**Tilting rotary table with chuck, for small milling machines**

**Who and why**
- For model engineers, toolrooms and repair shops with a bench mill.
- They drill hole circles and mill arcs and flats at known angles, on level, sloping or upright work.

**What it must do**
- Offer a work surface at least 90 mm across that turns without end.
- Turn under hand control against a cutting moment of 4 N m. Angles read to a quarter degree or finer, with no more than a quarter degree of play.
- Spin freely by hand while work is being centred.
- Tilt to any angle from level to upright, set by eye within 1 degree.
- Lock both movements without loose tools.
- Hold round, square and irregular work, 5 to 60 mm across, and let the user centre it to a dial gauge.

**Loads and surroundings**
- Work up to 3 kg.
- Cutting force up to 200 N in any direction, up to 40 mm from the table's axis, close to the jaws.
- Swarf, cutting oil, occasional neglect.

**Fits**
- Two M8 bolts, 110 mm apart, in one T-slot of the mill.
- 8 mm T-slots in the work surface.
- Chuck mounting: plain back, size 80 (56 mm register, screws on a 67 mm circle).

**Limits**
- Foot within 140 x 160 mm; controls may overhang.
- Level: work surface at most 70 mm above the mill's table, top of the jaws at most 125 mm.
- At most 7 kg with chuck.

**Business**
- 1,500 a year; factory cost at most 120 euros.
- We are a small-tool works with general machining, gear cutting, grinding and sheet work. Foundries, forges, moulders, heat treaters, platers and fastener stockists are within reach.

# The design

**What the cutter asks**

- Turning: 200 N at 40 mm is 8 N m on the locked table. Under the crank it is 4 N m.
- Tilting: the worst force acts at the far edge of the jaws' tops. In the layout below that is 91 mm across and 96 mm above the hinge, a lever of 132 mm, so 26 N m. Work and head add about 4 N m. The tilt lock needs 30 N m.

**1. Hinge at the front edge, to stay low**

A cradle on trunnions must stand higher than the table's radius to reach upright. With a 90 mm table, trunnions through the middle of a 34 mm body put the work surface at 45 + 17 + 20.5 = 82.5 mm, over the limit. Set 8 mm below the seat, about as high as an 11 mm pin fits, they still give 73.5 mm, and the upright rim then touches the mill's table and leaves no room for a base.

I hinge the body at its front instead. The 11 mm pivot shaft lies only 23 mm above the mill's table, and the work surface comes to 67.5 mm. Upright, the table's axis stands at 74 mm and its 50 mm radius clears the mill. A rest pin under one side of the body, 60 mm behind the hinge, sets level and takes the downward load there.

**2. A 36:1 worm drive**

A plunger and index plate is cheaper, but cannot feed an arc. A worm can, and with a lead angle of 4.1 degrees, below the 8.5 degree friction angle at 0.15, the cut cannot drive it back.

A 72-tooth wheel of module 1 with the same 14 mm worm needs 43 mm centres, and the worm's outside then reaches 51 mm, past the table's rim. With 36 teeth the centres are 25 mm and the 38 mm wheel drops into a 40 mm well. One turn is 10 degrees; 60 lines on the dial give 10 minutes each. The dial slips against a wave washer, so it can be zeroed.

At 4 N m the teeth carry 4 / 0.018 = 222 N. With friction of 0.15 in the thread and on the thrust face, the crank needs about 0.6 N m, or 21 N at the handwheel's knurled rim, 29 mm out.

**3. An eccentric sleeve that sets the mesh and releases it**

The worm runs in a sleeve whose bore is 1.5 mm off centre. Turned up to 25 degrees one way, it brings the worm 0.35 mm closer and takes up play. Turned 135 degrees the other way, it draws the worm back 2.56 mm from teeth that engage by 2 mm, and the table spins by hand. A slit ear on the body grips the sleeve. A dog-point screw in a groove keeps the sleeve in and ends its swing.

**4. Plain bearings**

At 30 rpm on the crank the table turns at less than 1 rpm, so rolling bearings would spend the cost target on nothing. The table's underside slides on the body. Its 40 mm boss and a 14 mm spindle journal locate it, and two ring nuts under a bronze washer stop it lifting.

**5. A table lock that pulls down**

A tommy screw drives a bevelled pad into a dovetail groove round the table's boss. The 45 degree flank turns the push into a pull on the seat, so the wide seat adds friction. I estimate 11 N m at 2 N m on the bar.

**6. Clamping the tilt at 28 mm radius**

A nut on the pivot, gripping at about 10 mm radius, would hold 2 x 0.15 x 5,000 x 0.010 = 15 N m, half the need. An M8 screw in an arc slot works at 28 mm. With 100 N at 80 mm on its lever it pulls 8 / (0.2 x 0.008) = 5,000 N. The tall lug is squeezed between the body and the tilt scale, and the two faces give 2 x 0.15 x 5,000 x 0.028 = 42 N m. The lever slides through its hub like a vice's, so no key is needed. The slot lets the body reach 91 degrees, so upright can be set true.

**7. Four independent jaws**

A self-centring chuck will not hold irregular work or let the user correct its centring. Each jaw here has its own M12 screw: 5 N m on the key gives 5 / (0.2 x 0.012) = 2.1 kN. The jaws reverse for larger work. A back plate as wide as the table joins the 80 mm chuck to the T-slots. Three M6 screws hold the chuck from behind, and four M5 screws beside the chuck hold the plate.

**Materials and making at 1,500 a year**

- Base and body: sand-cast iron. A pattern pays at this volume, a die does not, and milling the base from solid wastes most of the block. It asks for 1 degree of draft, 3 mm root fillets and 2 mm of stock on machined faces.
- Table and chuck body: ductile iron, turned and milled. Slots run out to the rim.
- Worm: case-hardened 16MnCr5, with run-out for tool and grinding wheel.
- Worm wheel: 42CrMo4, cut with a standard hob to save cost. Without a throat the teeth touch at a point, so the wheel is nitrided.
- Thrust washer and thrust ring: bronze. Lock pad: brass.
- Sleeve, handwheel, dial, collar and ring nuts: free-cutting bar, turned.
- Tilt scale and pointer: laser-cut stainless sheet, flat, which is the cheapest form for them.
- Jaws: 42CrMo4, milled, hardened and ground.
- Bought: standard screws, self-locking nut, dowel, grooved pin, wave washer, the washers under clamp and pointer screws, and two ball oilers.

**Order of assembly**

1. Press the oilers into the body. Press the spindle into the table, screw on the worm wheel, and lower them in.
2. From below, fit thrust washer, adjusting nut and locknut.
3. Wind in the worm shaft. Slide the sleeve with its collar over it; fit the stop screw and the ear's screw.
4. Put wave washer and dial on the handwheel and press on the thrust ring. Fit the handwheel, set end float with its nut, then add the set screw.
5. Screw the back plate to the chuck from behind. Slide in the T-nuts and bolt the plate down on them. Fit lock pad and tommy screw.
6. Fit the rest pin in the base, set the body between the lugs, and push in and fix the pivot.
7. Fit dowel, scale, washer, clamp screw with lever, and pointer.
8. Wind in each jaw with its screw.

**Check against the brief**

- Work surface: met, 98 mm inside the chamfer of the 100 mm rim, turning without end.
- Reading: met, 10 minutes.
- Play: to be tested. Teeth 0.03, end float 0.01 and fits 0.02 mm make 0.06 mm at 18 mm radius, or 0.19 degrees. At the loose end of H7/g6 the 14 mm journal lets the table shift 0.035 mm, which makes 0.075 mm or 0.24 degrees, just inside if the sleeve is set to leave no more than 0.03 mm at the teeth.
- Turning under 4 N m: met by calculation, 21 N at the handwheel's rim.
- Free spinning: met, with 0.56 mm between the teeth, once the ear's screw is eased with a key.
- Tilt: met, 0 to 91 degrees, marked in single degrees.
- Table lock: to be tested, 11 N m estimated against 8.
- Tilt lock: to be tested, 42 N m against 30. Half of it comes through the scale, whose 4 mm dowel and clamp screw must carry it across the lug. The body's face alone gives 21 N m. With oil on both faces, at 0.1, the lock holds only 2 x 0.1 x 5,000 x 0.028 = 28 N m, too little, so the lever must give the hand at least 90 mm, for 5,625 N and 31.5 N m.
- Locks without loose tools: met. Resetting the mesh does take a key.
- Work 5 to 60 mm: met. The jaws close to 3 mm and, reversed above 40 mm, hold 60 mm with their outer ends at 39 mm, inside the chuck's 40 mm radius. Each jaw moves alone, so irregular work can be held and centred too.
- Grip on 3 kg of work under the full cut: to be tested, as the jaws' gripping faces are smooth.
- Mill bolts: met, 110 mm apart, with low-head cap screws that the upright body clears. The rear one is reached with the body tilted.
- T-slots: met, 8 mm wide and 15 mm deep to DIN 650, so they take DIN 508 nuts. A 15 mm table would leave them only 9.5 mm deep, so it is 20.5 mm thick.
- Chuck mounting: met, with the register, the screw circle and the standard's three M6 screws, so another plain-backed chuck of this size fits the same plate. With those screws behind, the plate can only be bolted down from beside the chuck. An 80 mm plate has no room there for screws 8.5 mm across the head, so it is 100 mm wide.
- Foot: met, 127 x 144 mm.
- Heights: met, 67.5 mm and 119 mm.
- Mass: met by calculation, about 6.6 kg. The table's deep slots cost 0.3 kg of it and the wide plate 0.2 kg; against 7 kg, the first build must be weighed.
- Cost: not costed, so the 120 euros aren't shown to be kept; every piece and the assembly must be priced at 1,500 a year before release. Plain bearings, the standard hob and flat sheet parts serve it.
- Swarf: to be tested. Only the close fit of table on body keeps chips out, and the saw cut behind the ear is open and needs a soft filler.
- Cutting oil and neglect: not shown. Ball oilers feed the worm and the table's seat, but bright iron and blackened steel rust when left dry, so how long they last without fresh oil has to be tested.

Two compromises come from the low build. Level, the handwheel clears the mounting face by only 2 mm, or 0.9 mm with the worm swung out, so it should overhang the mill's table, or the base stand on packing, for which the table leaves 70 - 67.5 = 2.5 mm. Below about 45 degrees of tilt the clamp lever may also meet the mill's table before it slides fully home.

Over the mill's table, fingers could be crushed round a handle, so the wheel has none, and its knurled rim takes 0.6 / 0.029 = 21 N. They can still be crushed under the wheel as the head comes down. That stays open, and a guard that keeps hands out of the gap has to be worked out. Safe release of the tilt is missed: once the clamp is slackened, nothing keeps the head from dropping. A disc spring under the clamp screw must keep 1,000 N on the lug, which even at an oily 0.1 holds 2 x 0.1 x 1,000 x 0.028 = 5.6 N m against about 4, and a stop must end the lever's turn back before the spring slackens further. Where the lever comes tight depends on the start of the thread and on wear, so a stop that can be set to it has to be worked out, and the spring's travel with it. At the usual 0.15 the head then takes 8.4 + 4 = 12 N m to raise, which has to be tried by hand.

**Not yet drawn: a head that can't drop**

The model that follows has neither the clamp's spring nor its stop. They hold up its release.

design.py (build123d, millimetres) builds the pieces and their assembly, and ends with product, the parts list, where each made piece names the folder of its shop programs. Its other words: bodies: what moves as one, the first standing still; joins: how the copies of a body hold; joints: a tree, each at 0 in the pose drawn; after: joints that move first; holds_by: the pair that keeps a setting, or hand, or load; stops: copies that meet at the end of a range; couples: gears, screws, belts and cables; followers: pushed along until they touch; order: each copy with the way it comes from, and how far; show: about six seconds of the product at work; stands: false if it is held, hung or bolted down; mounted: what a wall, door or bench holds; comes_out: pulls right out; pushed: stays until it is moved on; carries: the load of its use; yearly: how many are made in a year; spec: the ratings, loads, sizes and flows of such a product. Part 1 of 2:

FILE: design.py
"""Tilting rotary table, 100 mm, 36:1, with an 80 mm four-jaw independent chuck."""
from math import acos, atan, cos, degrees, pi, radians, sin, sqrt, tan

from build123d import *


TILT, TABLE_TURN, JAW_OPEN, LEVER_TURN = 45, 8.5, 11, 99
DRAFT, STOCK, ROOT, CAST_EDGE = 1, 2, 3, 1  # castings
PLAY, CLOSE, PRESS, EDGE = 0.04, 0.02, 0.03, 0.5  # running fit, close fit (H7/g6), press fit, edge break
KNURL, KNURL_PITCH = 0.3, 1.2  # DIN 82 knurls

# Base: the pivot axis runs along X above the origin
BASE_T, BASE_LEFT, BASE_RIGHT, BASE_REAR = 10, -62, 65, 75
NOSE_Y, TAIL_Y, NOSE_HALF = -37, 107, 15
BOLT_Y, BOLT_PITCH, BOLT_SINK_D = -20, 110, 16
BOLT_D, BOLT_SINK = 10, 5  # sunk for M8 low-head cap screws (DIN 7984) on 15 washers (ISO 7092)
PIVOT_D, PIVOT_Z = 11, 23
LUG_R, LUG_T, LUG_TOP = 18, 10, 38
CHEEK_FRONT, CHEEK_TOP, CHEEK_CORNER, CHEEK_FOOT = -21, 59, 7, 11
CHEEK_BACK, CHEEK_R = 39, 32  # the tall lug runs back as a quadrant
CLAMP_R, CLAMP_ANGLE, CLAMP_D, CLAMP_PITCH, CLAMP_SLOT = 28, -3, 8, 1.25, 8.4  # tilt clamp in an arc slot
SCALE_PIN_R, SCALE_PIN_D, SCALE_PIN_L, SCALE_PIN_SLOT = 14, 4, 24, 6  # a dowel through a second slot ties the scale to the body
TILT_MOST = 91  # a little past upright, so that the table can be set true
SLOT_FROM, SLOT_TO = CLAMP_ANGLE - 2, CLAMP_ANGLE + TILT_MOST - degrees((CLAMP_SLOT - CLAMP_D) / 2 / CLAMP_R)
REST_AT, REST_D, REST_L = (-47, 60), 7, 12
POINTER_AT, POINTER_T, POINTER_TAPPED = (59, -6), 1, 6

# Body: the origin is the middle of the table's seat
BODY_HALF, BODY_FRONT, BODY_T = 50, -60, 34
HINGE_Y, HINGE_Z = -51, -24
GAP_HALF, GAP_ROOF, GAP_BACK, KNUCKLE_R = 32, -7, -30, 10
CORE_R, CORE_W, CORE_FROM, CORE_TO, CORE_ROOF = 37, 20, 25, 100, -14  # the underside is cored out, and clears the rear bolt
EAR_X, EAR_Y, EAR_ROOT, EAR_FILLET, EAR_SCREW = -65.5, 14, 11, 9, (-59, 20.5)
SLIT_W, SLIT_SAW, SLIT_AT = 1.5, 80, (-57, 58)
CROSS_W, CROSS_SAW, CROSS_AT = 3, 63, (-42, 22, 14.5)
MARK_ANGLE, MARK_FROM, MARK_TO, ENGRAVE = 155, 49, 56, 0.3
WELL_DEPTH, FLOOR_Z, NUT_ROOM = 20.5, -26, 38
OILER_D, OILER_L, OILER_ANGLE, OIL_D = 6, 6, 85, 3  # ball oilers: one under the worm, one in the rear wall for the table
OIL_FROM, OIL_RISER, OIL_TO, OIL_GROOVE = 24, 34, 44, 0.6  # oil groove in the table's seat

# Table lock: a tommy screw drives a bevelled pad into a dovetail groove round the table's boss, which draws the table down on its seat
LOCK_ANGLE, LOCK_Z, LOCK_D, LOCK_TAPPED, LOCK_GAP = 60, -6, 6, 20, 0.25
LOCK_NOSE_D, LOCK_NOSE, LOCK_HEAD, LOCK_HEAD_D, LOCK_L, LOCK_BAR_D, LOCK_BAR_L = 4.5, 2, 25, 12, 35, 5, 40
PAD_D, PAD_L, PAD_CLEAR, DOVETAIL, DOVETAIL_TOP = 4.9, 18, 0.5, 2.5, -3

# Worm drive: lengths count along the worm from the wheel's middle
WORM_SWING, WORM_FACE, WORM_Z = 25, 52, -16
MODULE, TEETH, WORM_PD, FLANK, BACKLASH = 1, 36, 14, 20, 0.03  # the wheel has no throat, and is nitrided to bear the worm at a point
LEAD, CENTRES, LEAD_ANGLE = pi * MODULE, (MODULE * TEETH + WORM_PD) / 2, degrees(atan(MODULE / WORM_PD))
WORM_OD, WORM_ROOT, WORM_HALF = WORM_PD + 2 * MODULE, WORM_PD - 2.5 * MODULE, 9
WORM_GAP = LEAD / 2 - 2.5 * MODULE * tan(radians(FLANK))
SLEEVE_D, SLEEVE_FROM, JOURNAL_D, STUB_D, NOSE_D = 20, 16, 12, 8, 20
ECCENTRIC, MESH_ANGLE, TAKE_UP = 1.5, 45, 25  # the sleeve turns one way to take up backlash, the other to swing the worm clear
SWING_OUT, SLEEVE_U, SLEEVE_Z = 180 - MESH_ANGLE, -CENTRES - ECCENTRIC * cos(radians(MESH_ANGLE)), WORM_Z - ECCENTRIC * sin(radians(MESH_ANGLE))
STOP_AT, STOP_W, STOP_DEPTH, STOP_CUTTER, STOP_TIP, STOP_M, STOP_L = 21, 4, 2, 10, 8.5, 5, 8  # a dog-point screw in a groove keeps the sleeve in and ends its swing
STOP_PATH, STOP_FROM, STOP_TO = (SLEEVE_D + STOP_CUTTER) / 2 - STOP_DEPTH, 90 - MESH_ANGLE - TAKE_UP, 90 - MESH_ANGLE + SWING_OUT - 2
OIL_SLOT, OIL_FLAT = 2, 0.2  # across the sleeve's thrust face and along the journal
RUN_OUT_D, RUN_OUT_L, UNDERCUT_D, UNDERCUT_AT, GROOVE_ROUND = 11, 5, 11.5, SLEEVE_FROM + 0.1, 1  # round-cornered, for the quench
RING_D, RING_TO, COLLAR_D, SLEEVE_TO = 39, 58, 36, 63
DIAL_D, DIAL_GRIP, DIAL_TO = 37, 72, 76
SHOULDER, END_FLOAT, THRUST_RING_D, DIAL_SEAT, SPIGOT_D = SLEEVE_TO - 0.5, 0.01, 19, 67, 15  # the locking nut sets the worm's end float
SPRING_ID, SPRING_OD, SPRING_T, SPRING_GAP, SPRING_WELL = 16, 22, 0.3, 1.6, 22.5  # the dial's wave washer
HUB_D, HUB_FROM, RIM_D, RIM_FROM, RIM_TO, RIM_EDGE = 36, 76.5, 58, 85, 98, 1.5
NUT_SEAT, NUT_WELL, FLAT_AT, FLAT_L, FLAT_R = 88, 22, 81, 8, 3.2

# Table
TABLE_D, TABLE_T, GROOVE_R, GROOVE_W, GROOVE_DEPTH = 100, 20.5, 42.5, 2, 1
TICK_VEE, TICK_DEPTH, INDEX_LINE, ZERO_LINE = 60, 0.2, 4, 7.5  # a longer line marks each scale's zero
TABLE_LINES, DIAL_LINES = ([ZERO_LINE, *lines[1:]] for lines in (36 * [5, 3.2], 10 * [5, 2.5, 2.5, 4, 2.5, 2.5]))
T_THROAT, T_HEAD, T_FLOOR, T_ROOF, T_END = 8, 14.5, 5.5, 12.5, 18.5  # T-slot 8, DIN 650
BOSS_D, BOSS_H, SPINDLE_D, SPINDLE_M, CENTRE_D, SPINDLE_TOP, SPINDLE_BORE = 40, 9, 14, 12, 16, 8, 6.6  # bored for an M6 draw bolt
WHEEL_W, WHEEL_HUB, WHEEL_SCREW_R, WHEEL_SINK = 8, 30, 11.5, 4
THRUST_D, THRUST_T, LOCKNUT_T, PIN_HOLE_D, PIN_HOLE_IN = 26, 1.5, 3.5, 3, 3.25
ADJUSTER_D, LOCKNUT_D = 36, 25  # M12 x 1; a pin spanner holds the wider nut while the other is jammed on it

# Chuck and back plate: plain back, DIN 6350 size 80 (recess 56 x 3, three M6 screws on 67 from behind)
CHUCK_D, CHUCK_T, CHUCK_BORE, CHUCK_SKEW, RINGS = 80, 29, 20, -5, (18.5, 26, 33.5)
REGISTER_D, RECESS, SCREW_R, SINK_D, SINK, CHUCK_TAPPED = 56, 3, 33.5, 11, 6.3, 7
PLATE_T, REGISTER_H, SPIGOT_H, PLATE_BORE = 10, 2.5, 5, 8
T_NUT_R, T_NUT_L, T_NUT_W, T_NUT_NECK, T_NUT_FOOT, T_NUT_H = 45, 9, 13, 7.6, 6, 10  # the plate's screws stand outside the chuck
WAY_W, RIB_GAP, RIB_TOP, RIB_BOTTOM, WAY_FLOOR, CHANNEL_W = 11, 8, -3, -6, -9, 6  # depths from the face
JAW_L, JAW_STEP, JAW_TOPS, JAW_BEVEL, RISER_R, RELIEF_W, RELIEF = 28, 9, (12.5, 7, 1.5), 4, 30, 2, 0.6
JAW_W, JAW_WAIST, JAW_SLACK = WAY_W - 0.06, RIB_GAP - 0.4, 0.06
JAW_M, JAW_PITCH, JAW_AXIS, SOCKET, SOCKET_DEPTH = 12, 1.75, -15, 6, 4
TOOTH_X, TOOTH_L, TOOTH_W, TOOTH_Z, TOOTH_ROOT = 13, 5.8, 5.4, -11.5, 0.5
NECK_D, NECK_L, SCREW_IN, SCREW_OUT = 6.5, 6, 7.5, 10.5

# Tilt scale and clamp, outside the tall lug
SCALE_R, SCALE_T, SCALE_HUB, SCALE_ZERO, SCALE_MARGIN, SCALE_HOLE = 37, 2, 10, 69, 1.5, 8.4
CLAMP_HUB_D, CLAMP_HUB_L, CLAMP_L, CLAMP_THREAD, WASHER_T = 14, 13, 31, 15, 1.2
LEVER_D, LEVER_Z, LEVER_REACH = 7.5, 6, 32
SHANK_D, SHANK_HOLE, LEVER_SLIDE, LEVER_M, LEVER_TAPPED = 6.5, 6.6, 55, 4, 8  # the lever slides through the hub like a vice's, and is drawn out to clamp
LEVER_END = -CLAMP_HUB_D / 2 - LEVER_SLIDE

# Turned outlines: rows of (diameter, z) or (diameter, z, chamfer), from the low end round the outside
PIVOT_L, PIVOT_NECK = BASE_RIGHT + SCALE_T - BASE_LEFT, 10
PIVOT = [(0, 0), (PIVOT_D - PLAY, 0, EDGE), (PIVOT_D - PLAY, 2), (PIVOT_NECK, 2), (PIVOT_NECK, LUG_T - 2), (PIVOT_D - PLAY, LUG_T - 2),
         (PIVOT_D - PLAY, PIVOT_L, EDGE), (0, PIVOT_L)]
REST_PIN = [(0, 0), (REST_D - 0.1, 0, EDGE), (REST_D - 0.1, REST_L, EDGE), (0, REST_L)]
BOSS_RUN, DOVETAIL_D, DOVETAIL_Z = BOSS_D - CLOSE, BOSS_D - CLOSE - 2 * DOVETAIL, LOCK_Z + PAD_CLEAR
TABLE = [(CENTRE_D, -BOSS_H), (BOSS_RUN, -BOSS_H, 0.3), (BOSS_RUN, DOVETAIL_Z - DOVETAIL), (DOVETAIL_D, DOVETAIL_Z), (DOVETAIL_D, DOVETAIL_TOP), (BOSS_RUN, DOVETAIL_TOP),
         (BOSS_RUN, 0), (TABLE_D, 0), (TABLE_D, TABLE_T, 0.8), (CENTRE_D, TABLE_T, EDGE)]
SPINDLE_END, THREAD_TO, JOURNAL_FROM = FLOOR_Z - THRUST_T - 2 * LOCKNUT_T - 1, FLOOR_Z - THRUST_T, FLOOR_Z + 0.5
SPINDLE = [(SPINDLE_BORE, SPINDLE_END), (SPINDLE_M, SPINDLE_END, 0.7), (SPINDLE_M, THREAD_TO), (SPINDLE_M - 1.5, THREAD_TO), (SPINDLE_M - 1.5, JOURNAL_FROM),
           (SPINDLE_D - CLOSE, JOURNAL_FROM, 0.3), (SPINDLE_D - CLOSE, -BOSS_H), (CENTRE_D + PRESS, -BOSS_H), (CENTRE_D + PRESS, SPINDLE_TOP, EDGE), (SPINDLE_BORE, SPINDLE_TOP)]
WHEEL_OD, WHEEL_TOP = MODULE * (TEETH + 2), -BOSS_H - WORM_Z
WHEEL = [(SPINDLE_D, -WHEEL_W / 2), (WHEEL_OD, -WHEEL_W / 2), (WHEEL_OD, WHEEL_W / 2), (WHEEL_HUB, WHEEL_W / 2), (WHEEL_HUB, WHEEL_TOP, EDGE), (SPINDLE_D, WHEEL_TOP)]
THRUST = [(SPINDLE_M + 0.2, 0), (THRUST_D, 0), (THRUST_D, THRUST_T, 0.3), (SPINDLE_M + 0.2, THRUST_T)]
RING_NUTS = {d: [(SPINDLE_M, 0), (d, 0), (d, LOCKNUT_T, EDGE), (SPINDLE_M, LOCKNUT_T)] for d in (ADJUSTER_D, LOCKNUT_D)}
WORM = [(0, -WORM_HALF), (WORM_OD, -WORM_HALF, 1), (WORM_OD, SLEEVE_FROM), (JOURNAL_D - CLOSE, SLEEVE_FROM), (JOURNAL_D - CLOSE, SHOULDER, 0.3),
        (STUB_D - PLAY, SHOULDER), (STUB_D - PLAY, NUT_SEAT - 2), (STUB_D, NUT_SEAT - 2), (STUB_D, RIM_TO, 0.8), (0, RIM_TO)]
SLEEVE = [(0, SLEEVE_FROM), (SLEEVE_D - CLOSE, SLEEVE_FROM, EDGE), (SLEEVE_D - CLOSE, WORM_FACE), (0, WORM_FACE)]
SLEEVE_NOSE = [(0, WORM_FACE), (RING_D, WORM_FACE), (RING_D, RING_TO, EDGE), (NOSE_D - PLAY, RING_TO), (NOSE_D - PLAY, SLEEVE_TO, EDGE), (0, SLEEVE_TO)]
COLLAR = [(NOSE_D, RING_TO, EDGE), (COLLAR_D, RING_TO), (COLLAR_D, SLEEVE_TO - 0.1), (NOSE_D, SLEEVE_TO - 0.1)]
DIAL_FROM, SPRING_SEAT, SPIGOT_FROM = SLEEVE_TO + 0.4, HUB_FROM - SPRING_GAP, SLEEVE_TO + 0.5
DIAL = [(THRUST_RING_D + 1, DIAL_FROM), (DIAL_D, DIAL_FROM), (DIAL_D, DIAL_GRIP), (RING_D, DIAL_GRIP, EDGE), (RING_D, DIAL_TO, EDGE),
        (SPRING_WELL, DIAL_TO), (SPRING_WELL, SPRING_SEAT), (SPIGOT_D, SPRING_SEAT), (SPIGOT_D, DIAL_SEAT), (THRUST_RING_D + 1, DIAL_SEAT)]
THRUST_RING = [(JOURNAL_D, SLEEVE_TO + END_FLOAT), (THRUST_RING_D, SLEEVE_TO + END_FLOAT, 0.3), (THRUST_RING_D, DIAL_SEAT), (JOURNAL_D, DIAL_SEAT, 0.3)]
HANDWHEEL = [(STUB_D, SPIGOT_FROM), (JOURNAL_D + PRESS, SPIGOT_FROM, 0.3), (JOURNAL_D + PRESS, DIAL_SEAT), (SPIGOT_D - PLAY, DIAL_SEAT), (SPIGOT_D - PLAY, HUB_FROM), (HUB_D, HUB_FROM, EDGE),
             (HUB_D, RIM_FROM, 1), (RIM_D, RIM_FROM, RIM_EDGE), (RIM_D, RIM_TO, RIM_EDGE), (NUT_WELL, RIM_TO, EDGE), (NUT_WELL, NUT_SEAT), (STUB_D, NUT_SEAT)]
LOCK = [(0, 0), (LOCK_NOSE_D, 0, 0.3), (LOCK_NOSE_D, LOCK_NOSE), (LOCK_D, LOCK_NOSE + 0.7), (LOCK_D, LOCK_HEAD), (LOCK_HEAD_D, LOCK_HEAD, EDGE), (LOCK_HEAD_D, LOCK_L, EDGE), (0, LOCK_L)]
PAD = [(0, 0), (PAD_D, 0), (PAD_D, PAD_L, 0.3), (0, PAD_L)]
CLAMP = [(0, -CLAMP_L), (CLAMP_D, -CLAMP_L, 0.8), (CLAMP_D, 0), (CLAMP_HUB_D, 0, 1), (CLAMP_HUB_D, CLAMP_HUB_L, 1), (0, CLAMP_HUB_L)]
LEVER = [(0, LEVER_END), (SHANK_D, LEVER_END, 0.3), (SHANK_D, CLAMP_HUB_D / 2), (LEVER_D, CLAMP_HUB_D / 2), (LEVER_D, LEVER_REACH, EDGE), (0, LEVER_REACH)]
PLATE = [(PLATE_BORE, -SPIGOT_H), (CENTRE_D - PLAY, -SPIGOT_H, EDGE), (CENTRE_D - PLAY, 0), (TABLE_D, 0, EDGE), (TABLE_D, PLATE_T, EDGE),
         (REGISTER_D - PLAY, PLATE_T), (REGISTER_D - PLAY, PLATE_T + REGISTER_H, EDGE), (PLATE_BORE, PLATE_T + REGISTER_H)]
CHUCK = [(REGISTER_D, -CHUCK_T, EDGE), (CHUCK_D, -CHUCK_T, EDGE), (CHUCK_D, 0, 0.8), (CHUCK_BORE, 0), (CHUCK_BORE, RECESS - CHUCK_T), (REGISTER_D, RECESS - CHUCK_T)]
JAW_SCREW = [(0, -SCREW_IN), (JAW_M, -SCREW_IN, 1), (JAW_M, -NECK_L / 2, EDGE), (NECK_D, -NECK_L / 2), (NECK_D, NECK_L / 2), (JAW_M, NECK_L / 2, EDGE), (JAW_M, SCREW_OUT, 1), (0, SCREW_OUT)]

UP, DOWN = (Align.CENTER, Align.CENTER, Align.MIN), (Align.CENTER, Align.CENTER, Align.MAX)
CUT = Mode.SUBTRACT


def polar(r, angle):
    return r * cos(radians(angle)), r * sin(radians(angle))


def corners(rows):
    """The points of a turned outline, with its chamfers."""
    points = []
    for before, (d, z, *size), after in zip(rows[-1:] + rows, rows, rows[1:] + rows[:1]):
        here = Vector(d / 2, z)
        points += [here + (Vector(o[0] / 2, o[1]) - here).normalized() * size[0] for o in (before, after)] if size else [here]
    return [(p.X, p.Y) for p in points]


def turned(rows, y=0):
    with BuildSketch(Plane.XZ.offset(-y)) as outline:
        with BuildLine():
            Polyline(corners(rows), close=True)
        make_face()
    revolve(outline.sketch, Axis((0, y, 0), (0, 0, 1)))


def make_turned(rows):
    with BuildPart() as piece:
        turned(rows)
    return piece.part


def drill(at, along, d, depth, point=140):
    """A drilled hole that ends in the drill's point."""
    tip = d / 2 / tan(radians(point / 2))
    add(Solid.make_cylinder(d / 2, depth, Plane(at, z_dir=along)), mode=CUT)
    add(Solid.make_cone(d / 2, 0, tip, Plane(at, z_dir=along).offset(depth)), mode=CUT)


def tapped(at, along, m, pitch, depth):
    drill(at, along, m - pitch, depth + 3 * pitch)
    add(Solid.make_cylinder(m / 2, depth, Plane(at, z_dir=along)), mode=CUT)


def socket(z):
    """For a 6 mm hexagon key, ISO 2936."""
    drill((0, 0, z), (0, 0, -1), SOCKET, SOCKET_DEPTH + 1)
    with BuildSketch(Plane.XY.offset(z)) as hexagon:
        RegularPolygon(SOCKET / 2, 6, major_radius=False)
    extrude(hexagon.sketch, -SOCKET_DEPTH, mode=CUT)


def grooves(d, z, lengths, depth=TICK_DEPTH, vee=TICK_VEE):
    """Evenly spaced V grooves along a rim, from z."""
    half = 2 * depth * tan(radians(vee / 2))
    section = Face(Wire.make_polygon([(d / 2 - depth, 0, z), (d / 2 + depth, -half, z), (d / 2 + depth, half, z)]))
    add([Rot(0, 0, 360 * k / len(lengths)) * Solid.extrude(section, (0, 0, length)) for k, length in enumerate(lengths)], mode=CUT)


def straight_knurl(d, z0, z1):
    grooves(d, z0, round(pi * d / KNURL_PITCH) * [z1 - z0], KNURL, 90)


def diamond_knurl(d, z0, z1, rows=8):
    """A band of pyramids takes the place of the rim."""
    count = 2 * round(pi * d / KNURL_PITCH)
    point = lambda i, j: (*polar(d / 2 - (0 if (i + j) % 2 else KNURL), 360 * i / count), z0 + (z1 - z0) * j / rows)
    flanks = [[point(i + (i + j) % 2, j), point(i + 1 - (i + j) % 2, j + 1), point(i + (i + j + k + 1) % 2, j + k)] for i in range(count) for j in range(rows) for k in (0, 1)]
    ends = [[point(i, j) for i in range(count)] for j in (0, rows)]
    with BuildSketch(Plane.XY.offset(z0)) as rim:
        Circle(d)
        Circle(d / 2 - 1, mode=CUT)
    extrude(rim.sketch, z1 - z0, mode=CUT)
    add(Solid(Shell([Face(Wire.make_polygon(points)) for points in flanks + ends])) - Solid.make_cylinder(d / 2 - 1, z1))


def lug(x0, x1, y0, y1, top, radii):
    """An upright with draft, rounded edges and a fillet at its root."""
    lean = (top + STOCK) * tan(radians(DRAFT))
    with BuildPart() as upright:
        with BuildSketch(Plane.YZ) as side:
            Polygon((y0, -STOCK), (y1, -STOCK), (y1 - lean, top), (y0 + lean, top), align=None)
            for y, radius in zip((y0, y1), radii):
                fillet(side.vertices().sort_by_distance((y, top))[0], radius)
        extrude(amount=BASE_RIGHT * 2, both=True)
        with BuildSketch(Plane.XZ):
            Polygon((x0, -STOCK), (x1, -STOCK), (x1 - lean, top), (x0 + lean, top), align=None)
        extrude(amount=BASE_REAR, both=True, mode=Mode.INTERSECT)
        fillet([e for face in upright.faces().sort_by(SortBy.AREA)[-2:] for e in face.edges() if e.center().Z > 0], CAST_EDGE)
        with Locations(((x0 + x1) / 2, (y0 + y1) / 2, BASE_T)):
            Box(x1 - x0 + 2 * ROOT, y1 - y0 + 2 * ROOT, BASE_T + STOCK, align=DOWN)
        fillet(upright.faces().filter_by_position(Axis.Z, BASE_T, BASE_T)[0].inner_wires().edges(), ROOT)
    return upright.part


def base_casting():
    right = BASE_RIGHT + STOCK + 1
    with BuildSketch(Plane.XY.offset(-STOCK)) as plan:
        Polygon((BASE_LEFT, -LUG_R - EDGE), (-NOSE_HALF, NOSE_Y), (NOSE_HALF, NOSE_Y), (right, CHEEK_FRONT - EDGE), (right, BASE_REAR),
                (NOSE_HALF, TAIL_Y), (-NOSE_HALF, TAIL_Y), (BASE_LEFT, BASE_REAR), align=None)
        fillet(plan.vertices(), ROOT)
    with BuildPart() as cast:
        extrude(plan.sketch, BASE_T + STOCK, taper=DRAFT)
        fillet(cast.edges().group_by(Axis.Z)[-1], CAST_EDGE)
        add(lug(BASE_LEFT + 0.2, BASE_LEFT + LUG_T + 1, -LUG_R, LUG_R, LUG_TOP, (LUG_R - 1, LUG_R - 1)))
        add(lug(BODY_HALF - STOCK - 1, right - 0.2, CHEEK_FRONT, CHEEK_BACK, CHEEK_TOP, (CHEEK_CORNER, CHEEK_R)))
        extrude(plan.sketch, CHEEK_TOP + 2 * STOCK, taper=DRAFT, mode=Mode.INTERSECT)
    return cast.part


def make_base():
    with BuildPart() as base:
        add(base_casting())
        split(bisect_by=Plane.XY)
        split(bisect_by=Plane.YZ.offset(BASE_RIGHT), keep=Keep.BOTTOM)
        with Locations((BODY_HALF, 0, CHEEK_FOOT)):
            Box(20, 100, CHEEK_TOP, align=(Align.MAX, Align.CENTER, Align.MIN), mode=CUT)
        with BuildSketch(Plane.YZ.offset(BODY_HALF)):
            with Locations((0, PIVOT_Z)):
                SlotArc(Edge.make_circle(CLAMP_R, start_angle=SLOT_FROM, end_angle=SLOT_TO), CLAMP_SLOT)
                SlotArc(Edge.make_circle(SCALE_PIN_R, start_angle=0, end_angle=TILT_MOST), SCALE_PIN_SLOT)
        extrude(amount=BASE_RIGHT - BODY_HALF, mode=CUT)
        with Locations((0, BOLT_Y, BASE_T), (0, BOLT_Y + BOLT_PITCH, BASE_T)):
            CounterBoreHole(BOLT_D / 2, BOLT_SINK_D / 2, BOLT_SINK)
        with Locations(REST_AT):
            Hole(REST_D / 2)
        with Locations(Plane.YZ.shift_origin((0, 0, PIVOT_Z))):
            Hole(PIVOT_D / 2)
        drill((BASE_LEFT, REST_AT[1], BASE_T / 2), (1, 0, 0), 5, REST_AT[0] - BASE_LEFT - 1)
        drill((BASE_LEFT + LUG_T / 2, -LUG_R, PIVOT_Z), (0, 1, 0), 5, LUG_R)
        tapped((*POINTER_AT, CHEEK_TOP), (0, 0, -1), 3, 0.5, POINTER_TAPPED)
    return base.part


SWUNG = Rot(0, 0, WORM_SWING)
ALONG_WORM = SWUNG * Pos(-CENTRES, 0, WORM_Z) * Rot(-90, 0, 0)
ALONG_SLEEVE = SWUNG * Pos(SLEEVE_U, 0, SLEEVE_Z) * Rot(-90, 0, 0)
UNDER_WORM, UNDER_STOP = (SWUNG * Pos(SLEEVE_U, v, -BODY_T) for v in (0, STOP_AT))
ALONG_OILER = Rot(0, 0, OILER_ANGLE) * Pos(0, 0, LOCK_Z) * Rot(0, 90, 0)
ALONG_LOCK = Rot(0, 0, LOCK_ANGLE) * Pos(0, 0, LOCK_Z) * Rot(0, 90, 0)
CLAMP_Y, CLAMP_Z, _ = Vector(HINGE_Y, HINGE_Z) + Vector(polar(CLAMP_R, CLAMP_ANGLE))
BODY_R = WORM_FACE + STOCK + 1


def body_casting():
    right = BODY_HALF + STOCK + 1
    ear = (EAR_X, (BODY_R + EAR_X * sin(radians(WORM_SWING))) / cos(radians(WORM_SWING)))
    with BuildPart() as cast:
        with BuildSketch(Plane.XY.offset(STOCK)) as plan:
            with BuildLine():
                rim = Polyline(polar(BODY_R, 90 + WORM_SWING), ear, (EAR_X, EAR_Y), (-BODY_HALF, EAR_ROOT), (-BODY_HALF, BODY_FRONT),
                               (right, BODY_FRONT), (right, sqrt(BODY_R**2 - right**2)))
                RadiusArc(rim @ 1, rim @ 0, -BODY_R)
            make_face()
            fillet(plan.vertices().sort_by_distance((-BODY_HALF, EAR_ROOT))[0], EAR_FILLET)
            fillet(plan.vertices().sort_by_distance((EAR_X, EAR_Y))[0], 1.5)
        extrude(amount=BODY_T + 2 * STOCK, dir=(0, 0, -1), taper=DRAFT)
        fillet(cast.edges().group_by(Axis.Z)[0].sort_by(Axis.Y)[0], KNUCKLE_R)
        with BuildPart(mode=CUT) as gap:
            with BuildSketch(Plane.XY.offset(GAP_ROOF)):
                with Locations((0, GAP_BACK)):
                    RectangleRounded(2 * GAP_HALF, 50, 5, align=(Align.CENTER, Align.MAX))
            extrude(amount=BODY_T, dir=(0, 0, -1), taper=-2 * DRAFT)
            fillet(gap.edges().group_by(Axis.Z)[-1], 2)
        with BuildPart(mode=CUT) as core:
            with BuildSketch(Plane.XY.offset(CORE_ROOF)):
                SlotArc(Edge.make_circle(CORE_R, start_angle=CORE_FROM, end_angle=CORE_TO), CORE_W)
            extrude(amount=BODY_T, dir=(0, 0, -1), taper=-2 * DRAFT)
            fillet(core.edges().group_by(Axis.Z)[-1], ROOT)
    return cast.part


def make_body():
    with BuildPart() as body:
        add(body_casting())
        for face in Plane.XY, Plane.XY.offset(-BODY_T).reverse(), Plane.YZ.offset(BODY_HALF), Plane(ALONG_WORM).offset(WORM_FACE):
            split(bisect_by=face, keep=Keep.BOTTOM)
        CounterBoreHole(SPINDLE_D / 2, BOSS_D / 2, WELL_DEPTH)
        with Locations((0, 0, FLOOR_Z)):
            Cylinder(NUT_ROOM / 2, BODY_T, align=DOWN, mode=CUT)
        with Locations(Pos(0, HINGE_Y, HINGE_Z) * Rot(0, 90, 0)):
            Hole(PIVOT_D / 2)
        tapped((BODY_HALF, CLAMP_Y, CLAMP_Z), (-1, 0, 0), CLAMP_D, CLAMP_PITCH, CLAMP_THREAD)
        drill((BODY_HALF, HINGE_Y + SCALE_PIN_R, HINGE_Z), (-1, 0, 0), SCALE_PIN_D, BODY_HALF - GAP_HALF + 1)
        sleeve = Plane(ALONG_SLEEVE).offset(WORM_FACE)
        drill(sleeve.origin, -sleeve.z_dir, SLEEVE_D - 0.3, WORM_FACE + WORM_HALF + 1)
        with Locations(sleeve):
            Cylinder(SLEEVE_D / 2, WORM_FACE + WORM_HALF, align=DOWN, mode=CUT)
        for at, d in (UNDER_WORM, OILER_D), (UNDER_STOP, STOP_M):
            drill(at.position, (0, 0, 1), d, BODY_T + SLEEVE_Z)
        # Two saw cuts free the ear, and its screw draws it down on the sleeve
        with Locations(SWUNG * Pos(*SLIT_AT, SLEEVE_Z)):
            Cylinder(SLIT_SAW / 2, SLIT_W, mode=CUT)
        with Locations(SWUNG * Pos(CROSS_AT) * Rot(-90, 0, 0)):
            Cylinder(CROSS_SAW / 2, CROSS_W, align=UP, mode=CUT)
        with Locations(EAR_SCREW):
            CounterBoreHole(3.3, 5.25, 6, -SLEEVE_Z)
            Hole(3)
        lock = Plane(ALONG_LOCK).offset(BODY_R)
        drill(lock.origin, -lock.z_dir, LOCK_D - 1, BODY_R - BOSS_D / 2 + 1)
        with Locations(lock):
            Cylinder(LOCK_D / 2, LOCK_TAPPED, align=DOWN, mode=CUT)
        # Oil goes to the groove round the boss, and rises to the seat
        oiler = Plane(ALONG_OILER).offset(BODY_R)
        drill(oiler.origin, -oiler.z_dir, OILER_D, OILER_L + 2, 118)
        drill(oiler.origin, -oiler.z_dir, OIL_D, BODY_R - BOSS_D / 2 + 1)
        drill(polar(OIL_RISER, OILER_ANGLE), (0, 0, -1), OIL_D, -LOCK_Z)
        for angle, start, end, depth in (MARK_ANGLE, MARK_FROM, MARK_TO, ENGRAVE), (OILER_ANGLE, OIL_FROM, OIL_TO, OIL_GROOVE):
            with BuildSketch(Plane.YZ.rotated((0, 0, angle)).offset(start)):
                Polygon((-depth, 0), (0, -depth), (depth, 0), align=None)
            extrude(amount=end - start, mode=CUT)
    return body.part


def make_table():
    with BuildPart() as table:
        turned(TABLE)
        for width, height in (T_THROAT, TABLE_T), (T_HEAD, T_ROOF - T_FLOOR):
            with BuildSketch(Plane.XY.offset(T_FLOOR)):
                with PolarLocations(T_END + TABLE_D / 4, 4, 45):
                    SlotCenterToCenter(TABLE_D / 2, width)
            extrude(amount=height, mode=CUT)
        with BuildSketch(Plane.XY.offset(TABLE_T)):
            Circle(GROOVE_R + GROOVE_W / 2)
            Circle(GROOVE_R - GROOVE_W / 2, mode=CUT)
        extrude(amount=-GROOVE_DEPTH, mode=CUT)
        for k in range(4):
            tapped((*polar(WHEEL_SCREW_R, 90 * k), -BOSS_H), (0, 0, 1), 3, 0.5, 6.5)
        grooves(TABLE_D, 0, TABLE_LINES)
    return table.part


def make_worm_wheel():
    pitch_r = MODULE * TEETH / 2
    base_r, root_r = pitch_r * cos(radians(FLANK)), pitch_r - 1.25 * MODULE
    involute = lambda r: degrees(tan(acos(base_r / r)) - acos(base_r / r))
    half = lambda r: degrees((LEAD / 2 - BACKLASH) / 2 / pitch_r) + involute(pitch_r) - involute(max(r, base_r))
    radii = root_r, pitch_r, WHEEL_OD / 2
    twist = degrees(WHEEL_W * tan(radians(LEAD_ANGLE)) / pitch_r)
    with BuildSketch(Plane.XY.offset(-WHEEL_W / 2)) as teeth:
        with BuildLine():
            for k in range(TEETH):
                at = 360 * k / TEETH - twist / 2
                rise, fall = (ThreePointArc([polar(r, at + side * half(r)) for r in radii]) for side in (-1, 1))
                Line(rise @ 1, fall @ 1)
                Line(fall @ 0, polar(root_r, at + 360 / TEETH - half(root_r)))
        make_face()
    with BuildPart() as wheel:
        add(Solid.extrude_linear_with_rotation(teeth.sketch.face(), (0, 0, 0), (0, 0, WHEEL_W), twist))
        turned([row for row in WHEEL if row[1] > 0 and row[0] < WHEEL_OD] + [(SPINDLE_D, WHEEL_W / 2)])
        Hole(SPINDLE_D / 2)
        with Locations(Plane.XY.offset(-WHEEL_W / 2).reverse()):
            with PolarLocations(WHEEL_SCREW_R, 4):
                CounterBoreHole(1.7, 3, WHEEL_SINK)
    return wheel.part


def ring_nut(d):
    with BuildPart() as nut:
        turned(RING_NUTS[d])
        with PolarLocations(d / 2 - PIN_HOLE_IN, 2):
            Hole(PIN_HOLE_D / 2)
    return nut.part


def make_adjusting_nut():
    return ring_nut(ADJUSTER_D)


def make_locknut():
    return ring_nut(LOCKNUT_D)


def make_worm_shaft():
    root, over = WORM_ROOT / 2, WORM_OD / 2 + 0.2
    wide = WORM_GAP / 2 + (over - root) * tan(radians(FLANK))
    with BuildPart() as turn:
        with BuildSketch(Plane.XZ):
            Polygon((root, -WORM_GAP / 2), (over, -wide), (over, wide), (root, WORM_GAP / 2), align=None)
        sweep(path=Edge.make_helix(LEAD, LEAD, root), is_frenet=True)
    with BuildPart() as shaft:
        turned(WORM)
        with BuildSketch(Plane.XZ):
            with Locations((RUN_OUT_D / 2, WORM_HALF)):
                RectangleRounded(WORM_OD, RUN_OUT_L, GROOVE_ROUND, align=Align.MIN)
            with Locations((UNDERCUT_D / 2, UNDERCUT_AT)):
                Circle(GROOVE_ROUND, align=Align.MIN)
        revolve(axis=Axis.Z, mode=CUT)
        for k in range(-4, 4):
            add(turn.part.moved(Pos(0, 0, k * LEAD)), mode=CUT)
        with Locations((-FLAT_R, 0, FLAT_AT)):
            Box(STUB_D, STUB_D, FLAT_L, align=(Align.MAX, Align.CENTER, Align.CENTER), mode=CUT)
        with Locations((OIL_FLAT - JOURNAL_D / 2, 0, UNDERCUT_AT + GROOVE_ROUND)):
            Box(STUB_D, STUB_D, SHOULDER, align=(Align.MAX, Align.CENTER, Align.MIN), mode=CUT)
    return shaft.part


def make_sleeve():
    with BuildPart() as sleeve:
        turned(SLEEVE, ECCENTRIC)
        turned(SLEEVE_NOSE)
        straight_knurl(RING_D, WORM_FACE, RING_TO)
        with BuildSketch(Plane.XY.offset(STOP_AT)):
            with Locations((0, ECCENTRIC)):
                SlotArc(Edge.make_circle(STOP_PATH, start_angle=STOP_FROM, end_angle=STOP_TO), STOP_CUTTER)
        extrude(amount=STOP_W / 2, both=True, mode=CUT)
        with Locations((0, 0, SLEEVE_FROM)):
            Box(RING_D, OIL_SLOT, 2 * EDGE, mode=CUT)
        with Locations(Plane.XY.offset(SLEEVE_FROM).reverse()):
            CounterSinkHole(JOURNAL_D / 2, JOURNAL_D / 2 + EDGE, counter_sink_angle=90)
    return sleeve.part


def make_index_collar():
    with BuildPart() as collar:
        turned(COLLAR)
        grooves(COLLAR_D, SLEEVE_TO - 0.1 - INDEX_LINE, [INDEX_LINE])
    return collar.part


def make_dial():
    with BuildPart() as dial:
        turned(DIAL)
        straight_knurl(RING_D, DIAL_GRIP, DIAL_TO)
        grooves(DIAL_D, DIAL_FROM, DIAL_LINES)
    return dial.part


def make_handwheel():
    with BuildPart() as wheel:
        turned(HANDWHEEL)
        with Locations(Pos(0, 0, FLAT_AT) * Rot(0, -90, 0)):
            Cylinder(2.5, HUB_D / 2, align=UP, mode=CUT)
        diamond_knurl(RIM_D, RIM_FROM + RIM_EDGE, RIM_TO - RIM_EDGE)
    return wheel.part


def make_clamp_screw():
    with BuildPart() as screw:
        turned(CLAMP)
        with Locations(Pos(0, 0, LEVER_Z) * Rot(0, 90, 0)):
            Hole(SHANK_HOLE / 2)
    return screw.part


SCALE_LINES = [(SCALE_ZERO - k, 3.5 if k % 10 == 0 else 2.5 if k % 5 == 0 else 1.5) for k in range(91)]
SCALE_FROM, SCALE_TO = SCALE_ZERO - 90 - SCALE_MARGIN, SCALE_ZERO + SCALE_MARGIN


def make_tilt_scale():
    with BuildPart() as plate:
        with BuildSketch():
            with BuildLine():
                rim = CenterArc((0, 0), SCALE_R, SCALE_FROM, SCALE_TO - SCALE_FROM)
                hub = CenterArc((0, 0), SCALE_HUB, SCALE_TO + 75, SCALE_FROM - SCALE_TO + 210)
                Line(rim @ 1, hub @ 0)
                Line(hub @ 1, rim @ 0)
            make_face()
            Circle(PIVOT_D / 2, mode=CUT)
            with Locations(polar(CLAMP_R, CLAMP_ANGLE)):
                Circle(SCALE_HOLE / 2, mode=CUT)
            with Locations((SCALE_PIN_R, 0)):
                Circle(SCALE_PIN_D / 2, mode=CUT)
        extrude(amount=SCALE_T)
        add([Rot(0, 0, angle) * Solid.make_box(length + 1, 0.16, ENGRAVE, Plane((SCALE_R - length, -0.08, SCALE_T - ENGRAVE))) for angle, length in SCALE_LINES], mode=CUT)
    return plate.part


POINTER_TIP = (BASE_RIGHT + SCALE_T - POINTER_AT[0], (CHEEK_TOP - PIVOT_Z) / tan(radians(SCALE_ZERO)) - POINTER_AT[1])
POINTER = [(-6, -8), (5, -8), (5, POINTER_TIP[1] - 2), POINTER_TIP, (5, POINTER_TIP[1] + 2), (0, POINTER_TIP[1] + 2), (-8, 7), (-8, -4)]


def make_pointer():
    with BuildPart() as pointer:
        with BuildSketch():
            Polygon(*POINTER, align=None)
            Circle(1.7, mode=CUT)
        extrude(amount=POINTER_T)
    return pointer.part


def make_t_nut():
    with BuildPart() as nut:
        Box(T_NUT_L, T_NUT_W, T_NUT_FOOT, align=UP)
        Box(T_NUT_L, T_NUT_NECK, T_NUT_H, align=UP)
        Hole(2.5)
    return nut.part


def make_back_plate():
    with BuildPart() as plate:
        turned(PLATE)
        with PolarLocations(SCREW_R, 3, 45 + CHUCK_SKEW):
            Hole(3.3)
            Cylinder(SINK_D / 2, SINK, align=UP, mode=CUT)
        with PolarLocations(T_NUT_R, 4, 45):
            Hole(2.75)
    return plate.part


def make_chuck_body():
    with BuildPart() as chuck:
        turned(CHUCK)
        for across in Plane.XZ, Plane.YZ:
            with BuildSketch(across):
                for width, top, bottom in (WAY_W, 0, RIB_TOP), (RIB_GAP, 0, WAY_FLOOR), (WAY_W, RIB_BOTTOM, WAY_FLOOR), (CHANNEL_W, 0, JAW_AXIS):
                    with Locations((0, (top + bottom) / 2)):
                        Rectangle(width, top - bottom)
                with Locations((0, JAW_AXIS)):
                    Circle(JAW_M / 2)
            extrude(amount=CHUCK_D / 2, both=True, mode=CUT)
        for k in range(3):
            tapped((*polar(SCREW_R, 45 + 120 * k), -CHUCK_T), (0, 0, 1), 6, 1, CHUCK_TAPPED)
        with BuildSketch(Plane.XZ):
            with Locations([(r, 0) for r in RINGS]):
                Polygon((-ENGRAVE, 0), (0, -ENGRAVE), (ENGRAVE, 0), align=None)
        revolve(axis=Axis.Z, mode=CUT)
    return chuck.part


JAW_FOOT = WAY_FLOOR + 0.1
JAW_PLAN = [(0, JAW_BEVEL - JAW_W / 2), (JAW_BEVEL, -JAW_W / 2), (JAW_L - JAW_BEVEL, -JAW_W / 2), (JAW_L, JAW_BEVEL - JAW_W / 2)]


def make_jaw():
    with BuildPart() as jaw:
        with BuildSketch(Plane.XY.offset(JAW_FOOT)):
            Polygon(*JAW_PLAN, *[(x, -y) for x, y in JAW_PLAN[::-1]], align=None)
        extrude(amount=JAW_TOPS[0] - JAW_FOOT)
        for k, top in enumerate(JAW_TOPS[1:], 1):  # hollow risers, with a relief at the root
            with Locations((k * JAW_STEP + RISER_R, 0, top)):
                Cylinder(RISER_R, JAW_L, align=UP, mode=CUT)
            with BuildSketch(Plane.XY.offset(top)):
                with Locations((k * JAW_STEP + RISER_R, 0)):
                    Circle(RISER_R)
                    Circle(RISER_R - RELIEF_W, mode=CUT)
            extrude(amount=-RELIEF, mode=CUT)
        with Locations([(JAW_L / 2, side * (JAW_WAIST + JAW_W) / 2, (RIB_TOP + RIB_BOTTOM) / 2) for side in (1, -1)]):
            Box(JAW_L, JAW_W, RIB_TOP - RIB_BOTTOM + 2 * JAW_SLACK, mode=CUT)
        with Locations((TOOTH_X, 0, TOOTH_Z)):
            Box(TOOTH_L, TOOTH_W, JAW_FOOT - TOOTH_Z, align=UP)
        fillet(jaw.faces().filter_by_position(Axis.Z, JAW_FOOT - 0.01, JAW_FOOT + 0.01)[0].inner_wires().edges(), TOOTH_ROOT)
    return jaw.part


def make_jaw_screw():
    with BuildPart() as screw:
        turned(JAW_SCREW)
        fillet(screw.edges().filter_by(GeomType.CIRCLE).group_by(SortBy.RADIUS)[0], TOOTH_ROOT)
        socket(SCREW_OUT)
    return screw.part


def make_pivot_shaft():
    return make_turned(PIVOT)


def make_rest_pin():
    return make_turned(REST_PIN)


def make_spindle():
    return make_turned(SPINDLE)


def make_thrust_washer():
    return make_turned(THRUST)


def make_thrust_ring():
    return make_turned(THRUST_RING)


def make_lock_screw():
    with BuildPart() as screw:
        turned(LOCK)
        with Locations(Pos(0, 0, (LOCK_HEAD + LOCK_L) / 2) * Rot(0, 90, 0)):
            Hole(LOCK_BAR_D / 2)
    return screw.part


def make_lock_pad():
    with BuildPart() as pad:
        turned(PAD)
        split(bisect_by=Plane((0, 0, 0), z_dir=(-1, 0, 1)))
    return pad.part


def make_clamp_lever():
    with BuildPart() as lever:
        turned(LEVER)
        tapped((0, 0, LEVER_END), (0, 0, 1), LEVER_M, 0.7, LEVER_TAPPED)
    return lever.part


def make_cap_screw(m, length):
    head, key = {3: (5.5, 2.5), 5: (8.5, 4), 6: (10, 5)}[m]
    with BuildPart() as screw:
        turned([(0, -length), (m, -length, m / 10), (m, 0), (head, 0), (head, m, m / 12), (0, m)])
        with BuildSketch(Plane.XY.offset(m)):
            RegularPolygon(key / 2, 6, major_radius=False)
        extrude(amount=-0.55 * m, mode=CUT)
    return screw.part


def make_set_screw(length, dog=0):
    tip = [(3.5, -length), (3.5, dog - length), (5, dog - length, 0.6)] if dog else [(5, -length, 0.6)]
    with BuildPart() as screw:
        turned([(0, -length), *tip, (5, 0), (0, 0)])
        with BuildSketch():
            RegularPolygon(1.25, 6, major_radius=False)
        extrude(amount=-3, mode=CUT)
    return screw.part


def make_button_screw():
    with BuildPart() as screw:
        turned([(0, -6), (4, -6, 0.45), (4, 0), (7.6, 0), (7.6, 0.4), (6.8, 1), (3.6, 2.2), (0, 2.2)])
        with BuildSketch(Plane.XY.offset(2.2)):
            RegularPolygon(1.25, 6, major_radius=False)
        extrude(amount=-1.3, mode=CUT)
    return screw.part


def make_pan_screw():
    with BuildPart() as screw:
        turned([(0, -6), (3, -6, 0.35), (3, 0), (5.6, 0), (5.6, 2.4), (0, 2.4)])
        fillet(screw.edges().group_by(Axis.Z)[-1], 1.3)
        with Locations((0, 0, 2.4)):
            for turn in 0, 90:
                Box(3, 0.6, 1.4, rotation=(0, 0, turn), align=DOWN, mode=CUT)
    return screw.part


def make_washer(bore, outside, thickness):
    return make_turned([(bore, 0), (outside, 0), (outside, thickness), (bore, thickness)])


def make_wave_washer():
    """Three waves, a little higher than their gap."""
    wave = lambda d: Edge.make_spline([(*polar(d / 2, a), (SPRING_GAP + 0.2 - SPRING_T) / 2 * cos(radians(3 * a))) for a in range(0, 360, 15)], periodic=True)
    return Solid.extrude(Face.make_surface_from_curves(wave(SPRING_ID), wave(SPRING_OD)), (0, 0, SPRING_T))


def make_dowel(d, length):
    return make_turned([(0, 0), (d, 0, d / 10), (d, length, d / 10), (0, length)])


def make_grooved_pin(d, length):
    return make_turned([(0, 0), (d, 0, d / 10), (d, length / 3), (d + PRESS, length / 3), (d + PRESS, 2 * length / 3), (d, 2 * length / 3), (d, length, d / 10), (0, length)])


def make_oiler():
    with BuildPart() as oiler:
        turned([(0, -OILER_L), (OILER_D, -OILER_L, EDGE), (OILER_D, 0), (3.5, 0), (2.5, -EDGE), (0, -EDGE)])
        with Locations((0, 0, -1.6)):
            Sphere(1.5)
    return oiler.part


def make_nut():
    with BuildPart() as nut:
        with BuildSketch():
            RegularPolygon(6.5, 6, major_radius=False)
        extrude(amount=6.8)
        Cylinder(6, 9.2, align=UP)
        Hole(STUB_D / 2)
    return nut.part

# Places
AT_PIVOT = Pos(0, 0, PIVOT_Z) * Rot(TILT, 0, 0)
AT_BODY = AT_PIVOT * Pos(0, -HINGE_Y, -HINGE_Z)
AT_TABLE = AT_BODY * Rot(0, 0, TABLE_TURN)
AT_WORM = AT_BODY * ALONG_WORM
AT_CRANK = AT_WORM * Rot(0, 0, TEETH * (TABLE_TURN - WORM_SWING))
AT_SLEEVE = AT_WORM * Rot(0, 0, MESH_ANGLE)
AT_PAD = AT_BODY * ALONG_LOCK * Pos(0, 0, DOVETAIL_D / 2 + PAD_CLEAR + LOCK_GAP)
AT_LOCK = AT_PAD * Pos(0, 0, PAD_L)
AT_CHUCK = AT_TABLE * Pos(0, 0, TABLE_T + PLATE_T + CHUCK_T) * Rot(0, 0, CHUCK_SKEW)
AT_SCALE = AT_PIVOT * Plane.YZ.offset(BASE_RIGHT).location
AT_CLAMP = AT_SCALE * Pos(*polar(CLAMP_R, CLAMP_ANGLE), SCALE_T + WASHER_T) * Rot(0, 0, LEVER_TURN)
AT_LEVER = AT_CLAMP * Pos(0, 0, LEVER_Z) * Rot(0, 90, 0)
AT_JAWS = [AT_CHUCK * Rot(0, 0, 90 * k) * Pos(JAW_OPEN, 0, 0) for k in range(4)]
AT_SLOTS = [AT_TABLE * Rot(0, 0, 45 + 90 * k) * Pos(T_NUT_R, 0, 0) for k in range(4)]
FLIP = Rot(180, 0, 0)
AT_OILERS = [AT_BODY * ALONG_OILER * Pos(0, 0, BODY_R), AT_BODY * UNDER_WORM * FLIP]

if __name__ == "__main__":
    jaw, jaw_screw, t_nut = make_jaw(), make_jaw_screw(), make_t_nut()
    wheel_screw, plate_screw, chuck_screw = make_cap_screw(3, 12), make_cap_screw(5, 20), make_cap_screw(6, 10)
    assembly = Compound(children=[
        Location() * make_base(),  # Base-1
        Pos(*REST_AT, PIVOT_Z - HINGE_Z - BODY_T - REST_L) * make_rest_pin(),  # Rest pin-1
        Pos(REST_AT[0] - (REST_D - 0.1) / 2 - 10, REST_AT[1], BASE_T / 2) * Rot(0, -90, 0) * make_set_screw(10),  # Rest set screw-1
        Pos(BASE_LEFT, 0, PIVOT_Z) * Rot(0, 90, 0) * make_pivot_shaft(),  # Pivot shaft-1
        Pos(BASE_LEFT + LUG_T / 2, -PIVOT_NECK / 2 - 6, PIVOT_Z) * Rot(90, 0, 0) * make_set_screw(6),  # Pivot set screw-1
        Pos(*POINTER_AT, CHEEK_TOP) * make_pointer(),  # Pointer-1
        Pos(*POINTER_AT, CHEEK_TOP + POINTER_T) * make_washer(3.2, 7, 0.5),  # Pointer washer-1
        Pos(*POINTER_AT, CHEEK_TOP + POINTER_T + 0.5) * make_pan_screw(),  # Pointer screw-1
        AT_BODY * make_body(),  # Body-1
        AT_BODY * Pos(*EAR_SCREW, -6) * make_cap_screw(6, 25),  # Ear screw-1
        *[at * make_oiler() for at in AT_OILERS],  # Oiler
        AT_BODY * UNDER_STOP * Pos(0, 0, BODY_T + SLEEVE_Z - STOP_TIP - STOP_L) * FLIP * make_set_screw(STOP_L, dog=2.5),  # Stop screw-1
        AT_SCALE * Pos(SCALE_PIN_R, 0, SCALE_T + EDGE - SCALE_PIN_L) * make_dowel(SCALE_PIN_D, SCALE_PIN_L),  # Scale pin-1
        AT_SCALE * make_tilt_scale(),  # Tilt scale-1
        AT_CLAMP * Pos(0, 0, -WASHER_T) * make_washer(8.1, 14, WASHER_T),  # Clamp washer-1
        AT_CLAMP * make_clamp_screw(),  # Clamp screw-1
        AT_LEVER * make_clamp_lever(),  # Clamp lever-1
        AT_LEVER * Pos(0, 0, LEVER_END) * FLIP * make_button_screw(),  # Lever screw-1
        AT_PAD * make_lock_pad(),  # Lock pad-1
        AT_LOCK * make_lock_screw(),  # Lock screw-1
        AT_LOCK * Pos(-LOCK_BAR_L / 2, 0, (LOCK_HEAD + LOCK_L) / 2) * Rot(0, 90, 0) * make_grooved_pin(LOCK_BAR_D, LOCK_BAR_L),  # Lock bar-1
        AT_TABLE * make_table(),  # Table-1
        AT_TABLE * make_spindle(),  # Spindle-1
        AT_TABLE * Pos(0, 0, WORM_Z) * make_worm_wheel(),  # Worm wheel-1
        *[AT_TABLE * Pos(*polar(WHEEL_SCREW_R, 90 * k), WORM_Z - WHEEL_W / 2 + WHEEL_SINK) * FLIP * wheel_screw for k in range(4)],  # Wheel screw
        AT_TABLE * Pos(0, 0, FLOOR_Z - CLOSE) * FLIP * make_thrust_washer(),  # Thrust washer-1
        AT_TABLE * Pos(0, 0, THREAD_TO - CLOSE) * FLIP * make_adjusting_nut(),  # Adjusting nut-1
        AT_TABLE * Pos(0, 0, THREAD_TO - CLOSE - LOCKNUT_T) * FLIP * make_locknut(),  # Locknut-1
        AT_SLEEVE * make_sleeve(),  # Eccentric sleeve-1
        AT_WORM * Rot(0, 0, -90) * make_index_collar(),  # Index collar-1
        AT_CRANK * make_worm_shaft(),  # Worm shaft-1
        AT_CRANK * make_thrust_ring(),  # Thrust ring-1
        AT_CRANK * make_dial(),  # Dial-1
        AT_CRANK * Pos(0, 0, SPRING_SEAT + (SPRING_GAP - SPRING_T) / 2) * make_wave_washer(),  # Dial spring-1
        AT_CRANK * make_handwheel(),  # Handwheel-1
        AT_CRANK * Pos(0, 0, NUT_SEAT) * make_nut(),  # Handwheel nut-1
        AT_CRANK * Pos(-FLAT_R - 12, 0, FLAT_AT) * Rot(0, -90, 0) * make_set_screw(12),  # Hub set screw-1
        *[at * Pos(0, 0, T_ROOF - T_NUT_FOOT) * t_nut for at in AT_SLOTS],  # T-nut
        AT_TABLE * Pos(0, 0, TABLE_T) * make_back_plate(),  # Back plate-1
        *[at * Pos(0, 0, TABLE_T + PLATE_T) * plate_screw for at in AT_SLOTS],  # Plate screw
        AT_CHUCK * make_chuck_body(),  # Chuck body-1
        *[AT_CHUCK * Pos(*polar(SCREW_R, 45 + 120 * k), SINK - PLATE_T - CHUCK_T) * FLIP * chuck_screw for k in range(3)],  # Chuck screw
        *[at * jaw for at in AT_JAWS],  # Jaw
        *[at * Pos(TOOTH_X, 0, JAW_AXIS) * Rot(0, 90, 0) * jaw_screw for at in AT_JAWS],  # Jaw screw
    ])

PAINT, BLACK = "#6e6f72 paint", "blackened steel"  # the castings' machined faces are masked and stay bright
MADE = {"Base": ("cast iron", PAINT), "Body": ("cast iron", PAINT), "Rest pin": ("steel C45", BLACK), "Pivot shaft": ("steel C45", BLACK),
        "Pointer": ("stainless steel 304", "stainless steel"), "Tilt scale": ("stainless steel 304", "stainless steel"),
        "Clamp screw": ("alloy steel 42CrMo4", BLACK), "Clamp lever": ("alloy steel 42CrMo4", BLACK), "Lock screw": ("steel C45", BLACK),
        "Table": ("ductile iron", "steel"), "Spindle": ("steel C45", "steel"), "Worm wheel": ("alloy steel 42CrMo4", "steel"),
        "Thrust washer": ("bronze CuSn12", "bronze"), "Adjusting nut": ("free-cutting steel 11SMnPb30", BLACK), "Locknut": ("free-cutting steel 11SMnPb30", BLACK),
        "Eccentric sleeve": ("free-cutting steel 11SMnPb30", "#6b6158 steel"), "Index collar": ("free-cutting steel 11SMnPb30", "chrome"),
        "Worm shaft": ("case-hardening steel 16MnCr5", "steel"), "Dial": ("free-cutting steel 11SMnPb30", "chrome"),
        "Handwheel": ("free-cutting steel 11SMnPb30", BLACK), "T-nut": ("steel C45", BLACK),
        "Back plate": ("steel C45", "steel"), "Chuck body": ("ductile iron", "steel"),
        "Jaw": ("alloy steel 42CrMo4", BLACK), "Jaw screw": ("alloy steel 42CrMo4", BLACK), "Lock pad": ("brass C360", "brass"), "Thrust ring": ("bronze CuSn12", "bronze")}
BOUGHT = {"Rest set screw": "ISO4026 M5x10", "Pivot set screw": "ISO4026 M5x6", "Hub set screw": "ISO4026 M5x12", "Pointer washer": "ISO7089 M3",
          "Pointer screw": "ISO7045 M3x6", "Ear screw": "ISO4762 M6x25", "Wheel screw": "ISO4762 M3x12", "Handwheel nut": "ISO7040 M8",
          "Plate screw": "ISO4762 M5x20", "Chuck screw": "ISO4762 M6x10", "Lever screw": "ISO7380 M4x6", "Scale pin": "ISO2338 4x24"}
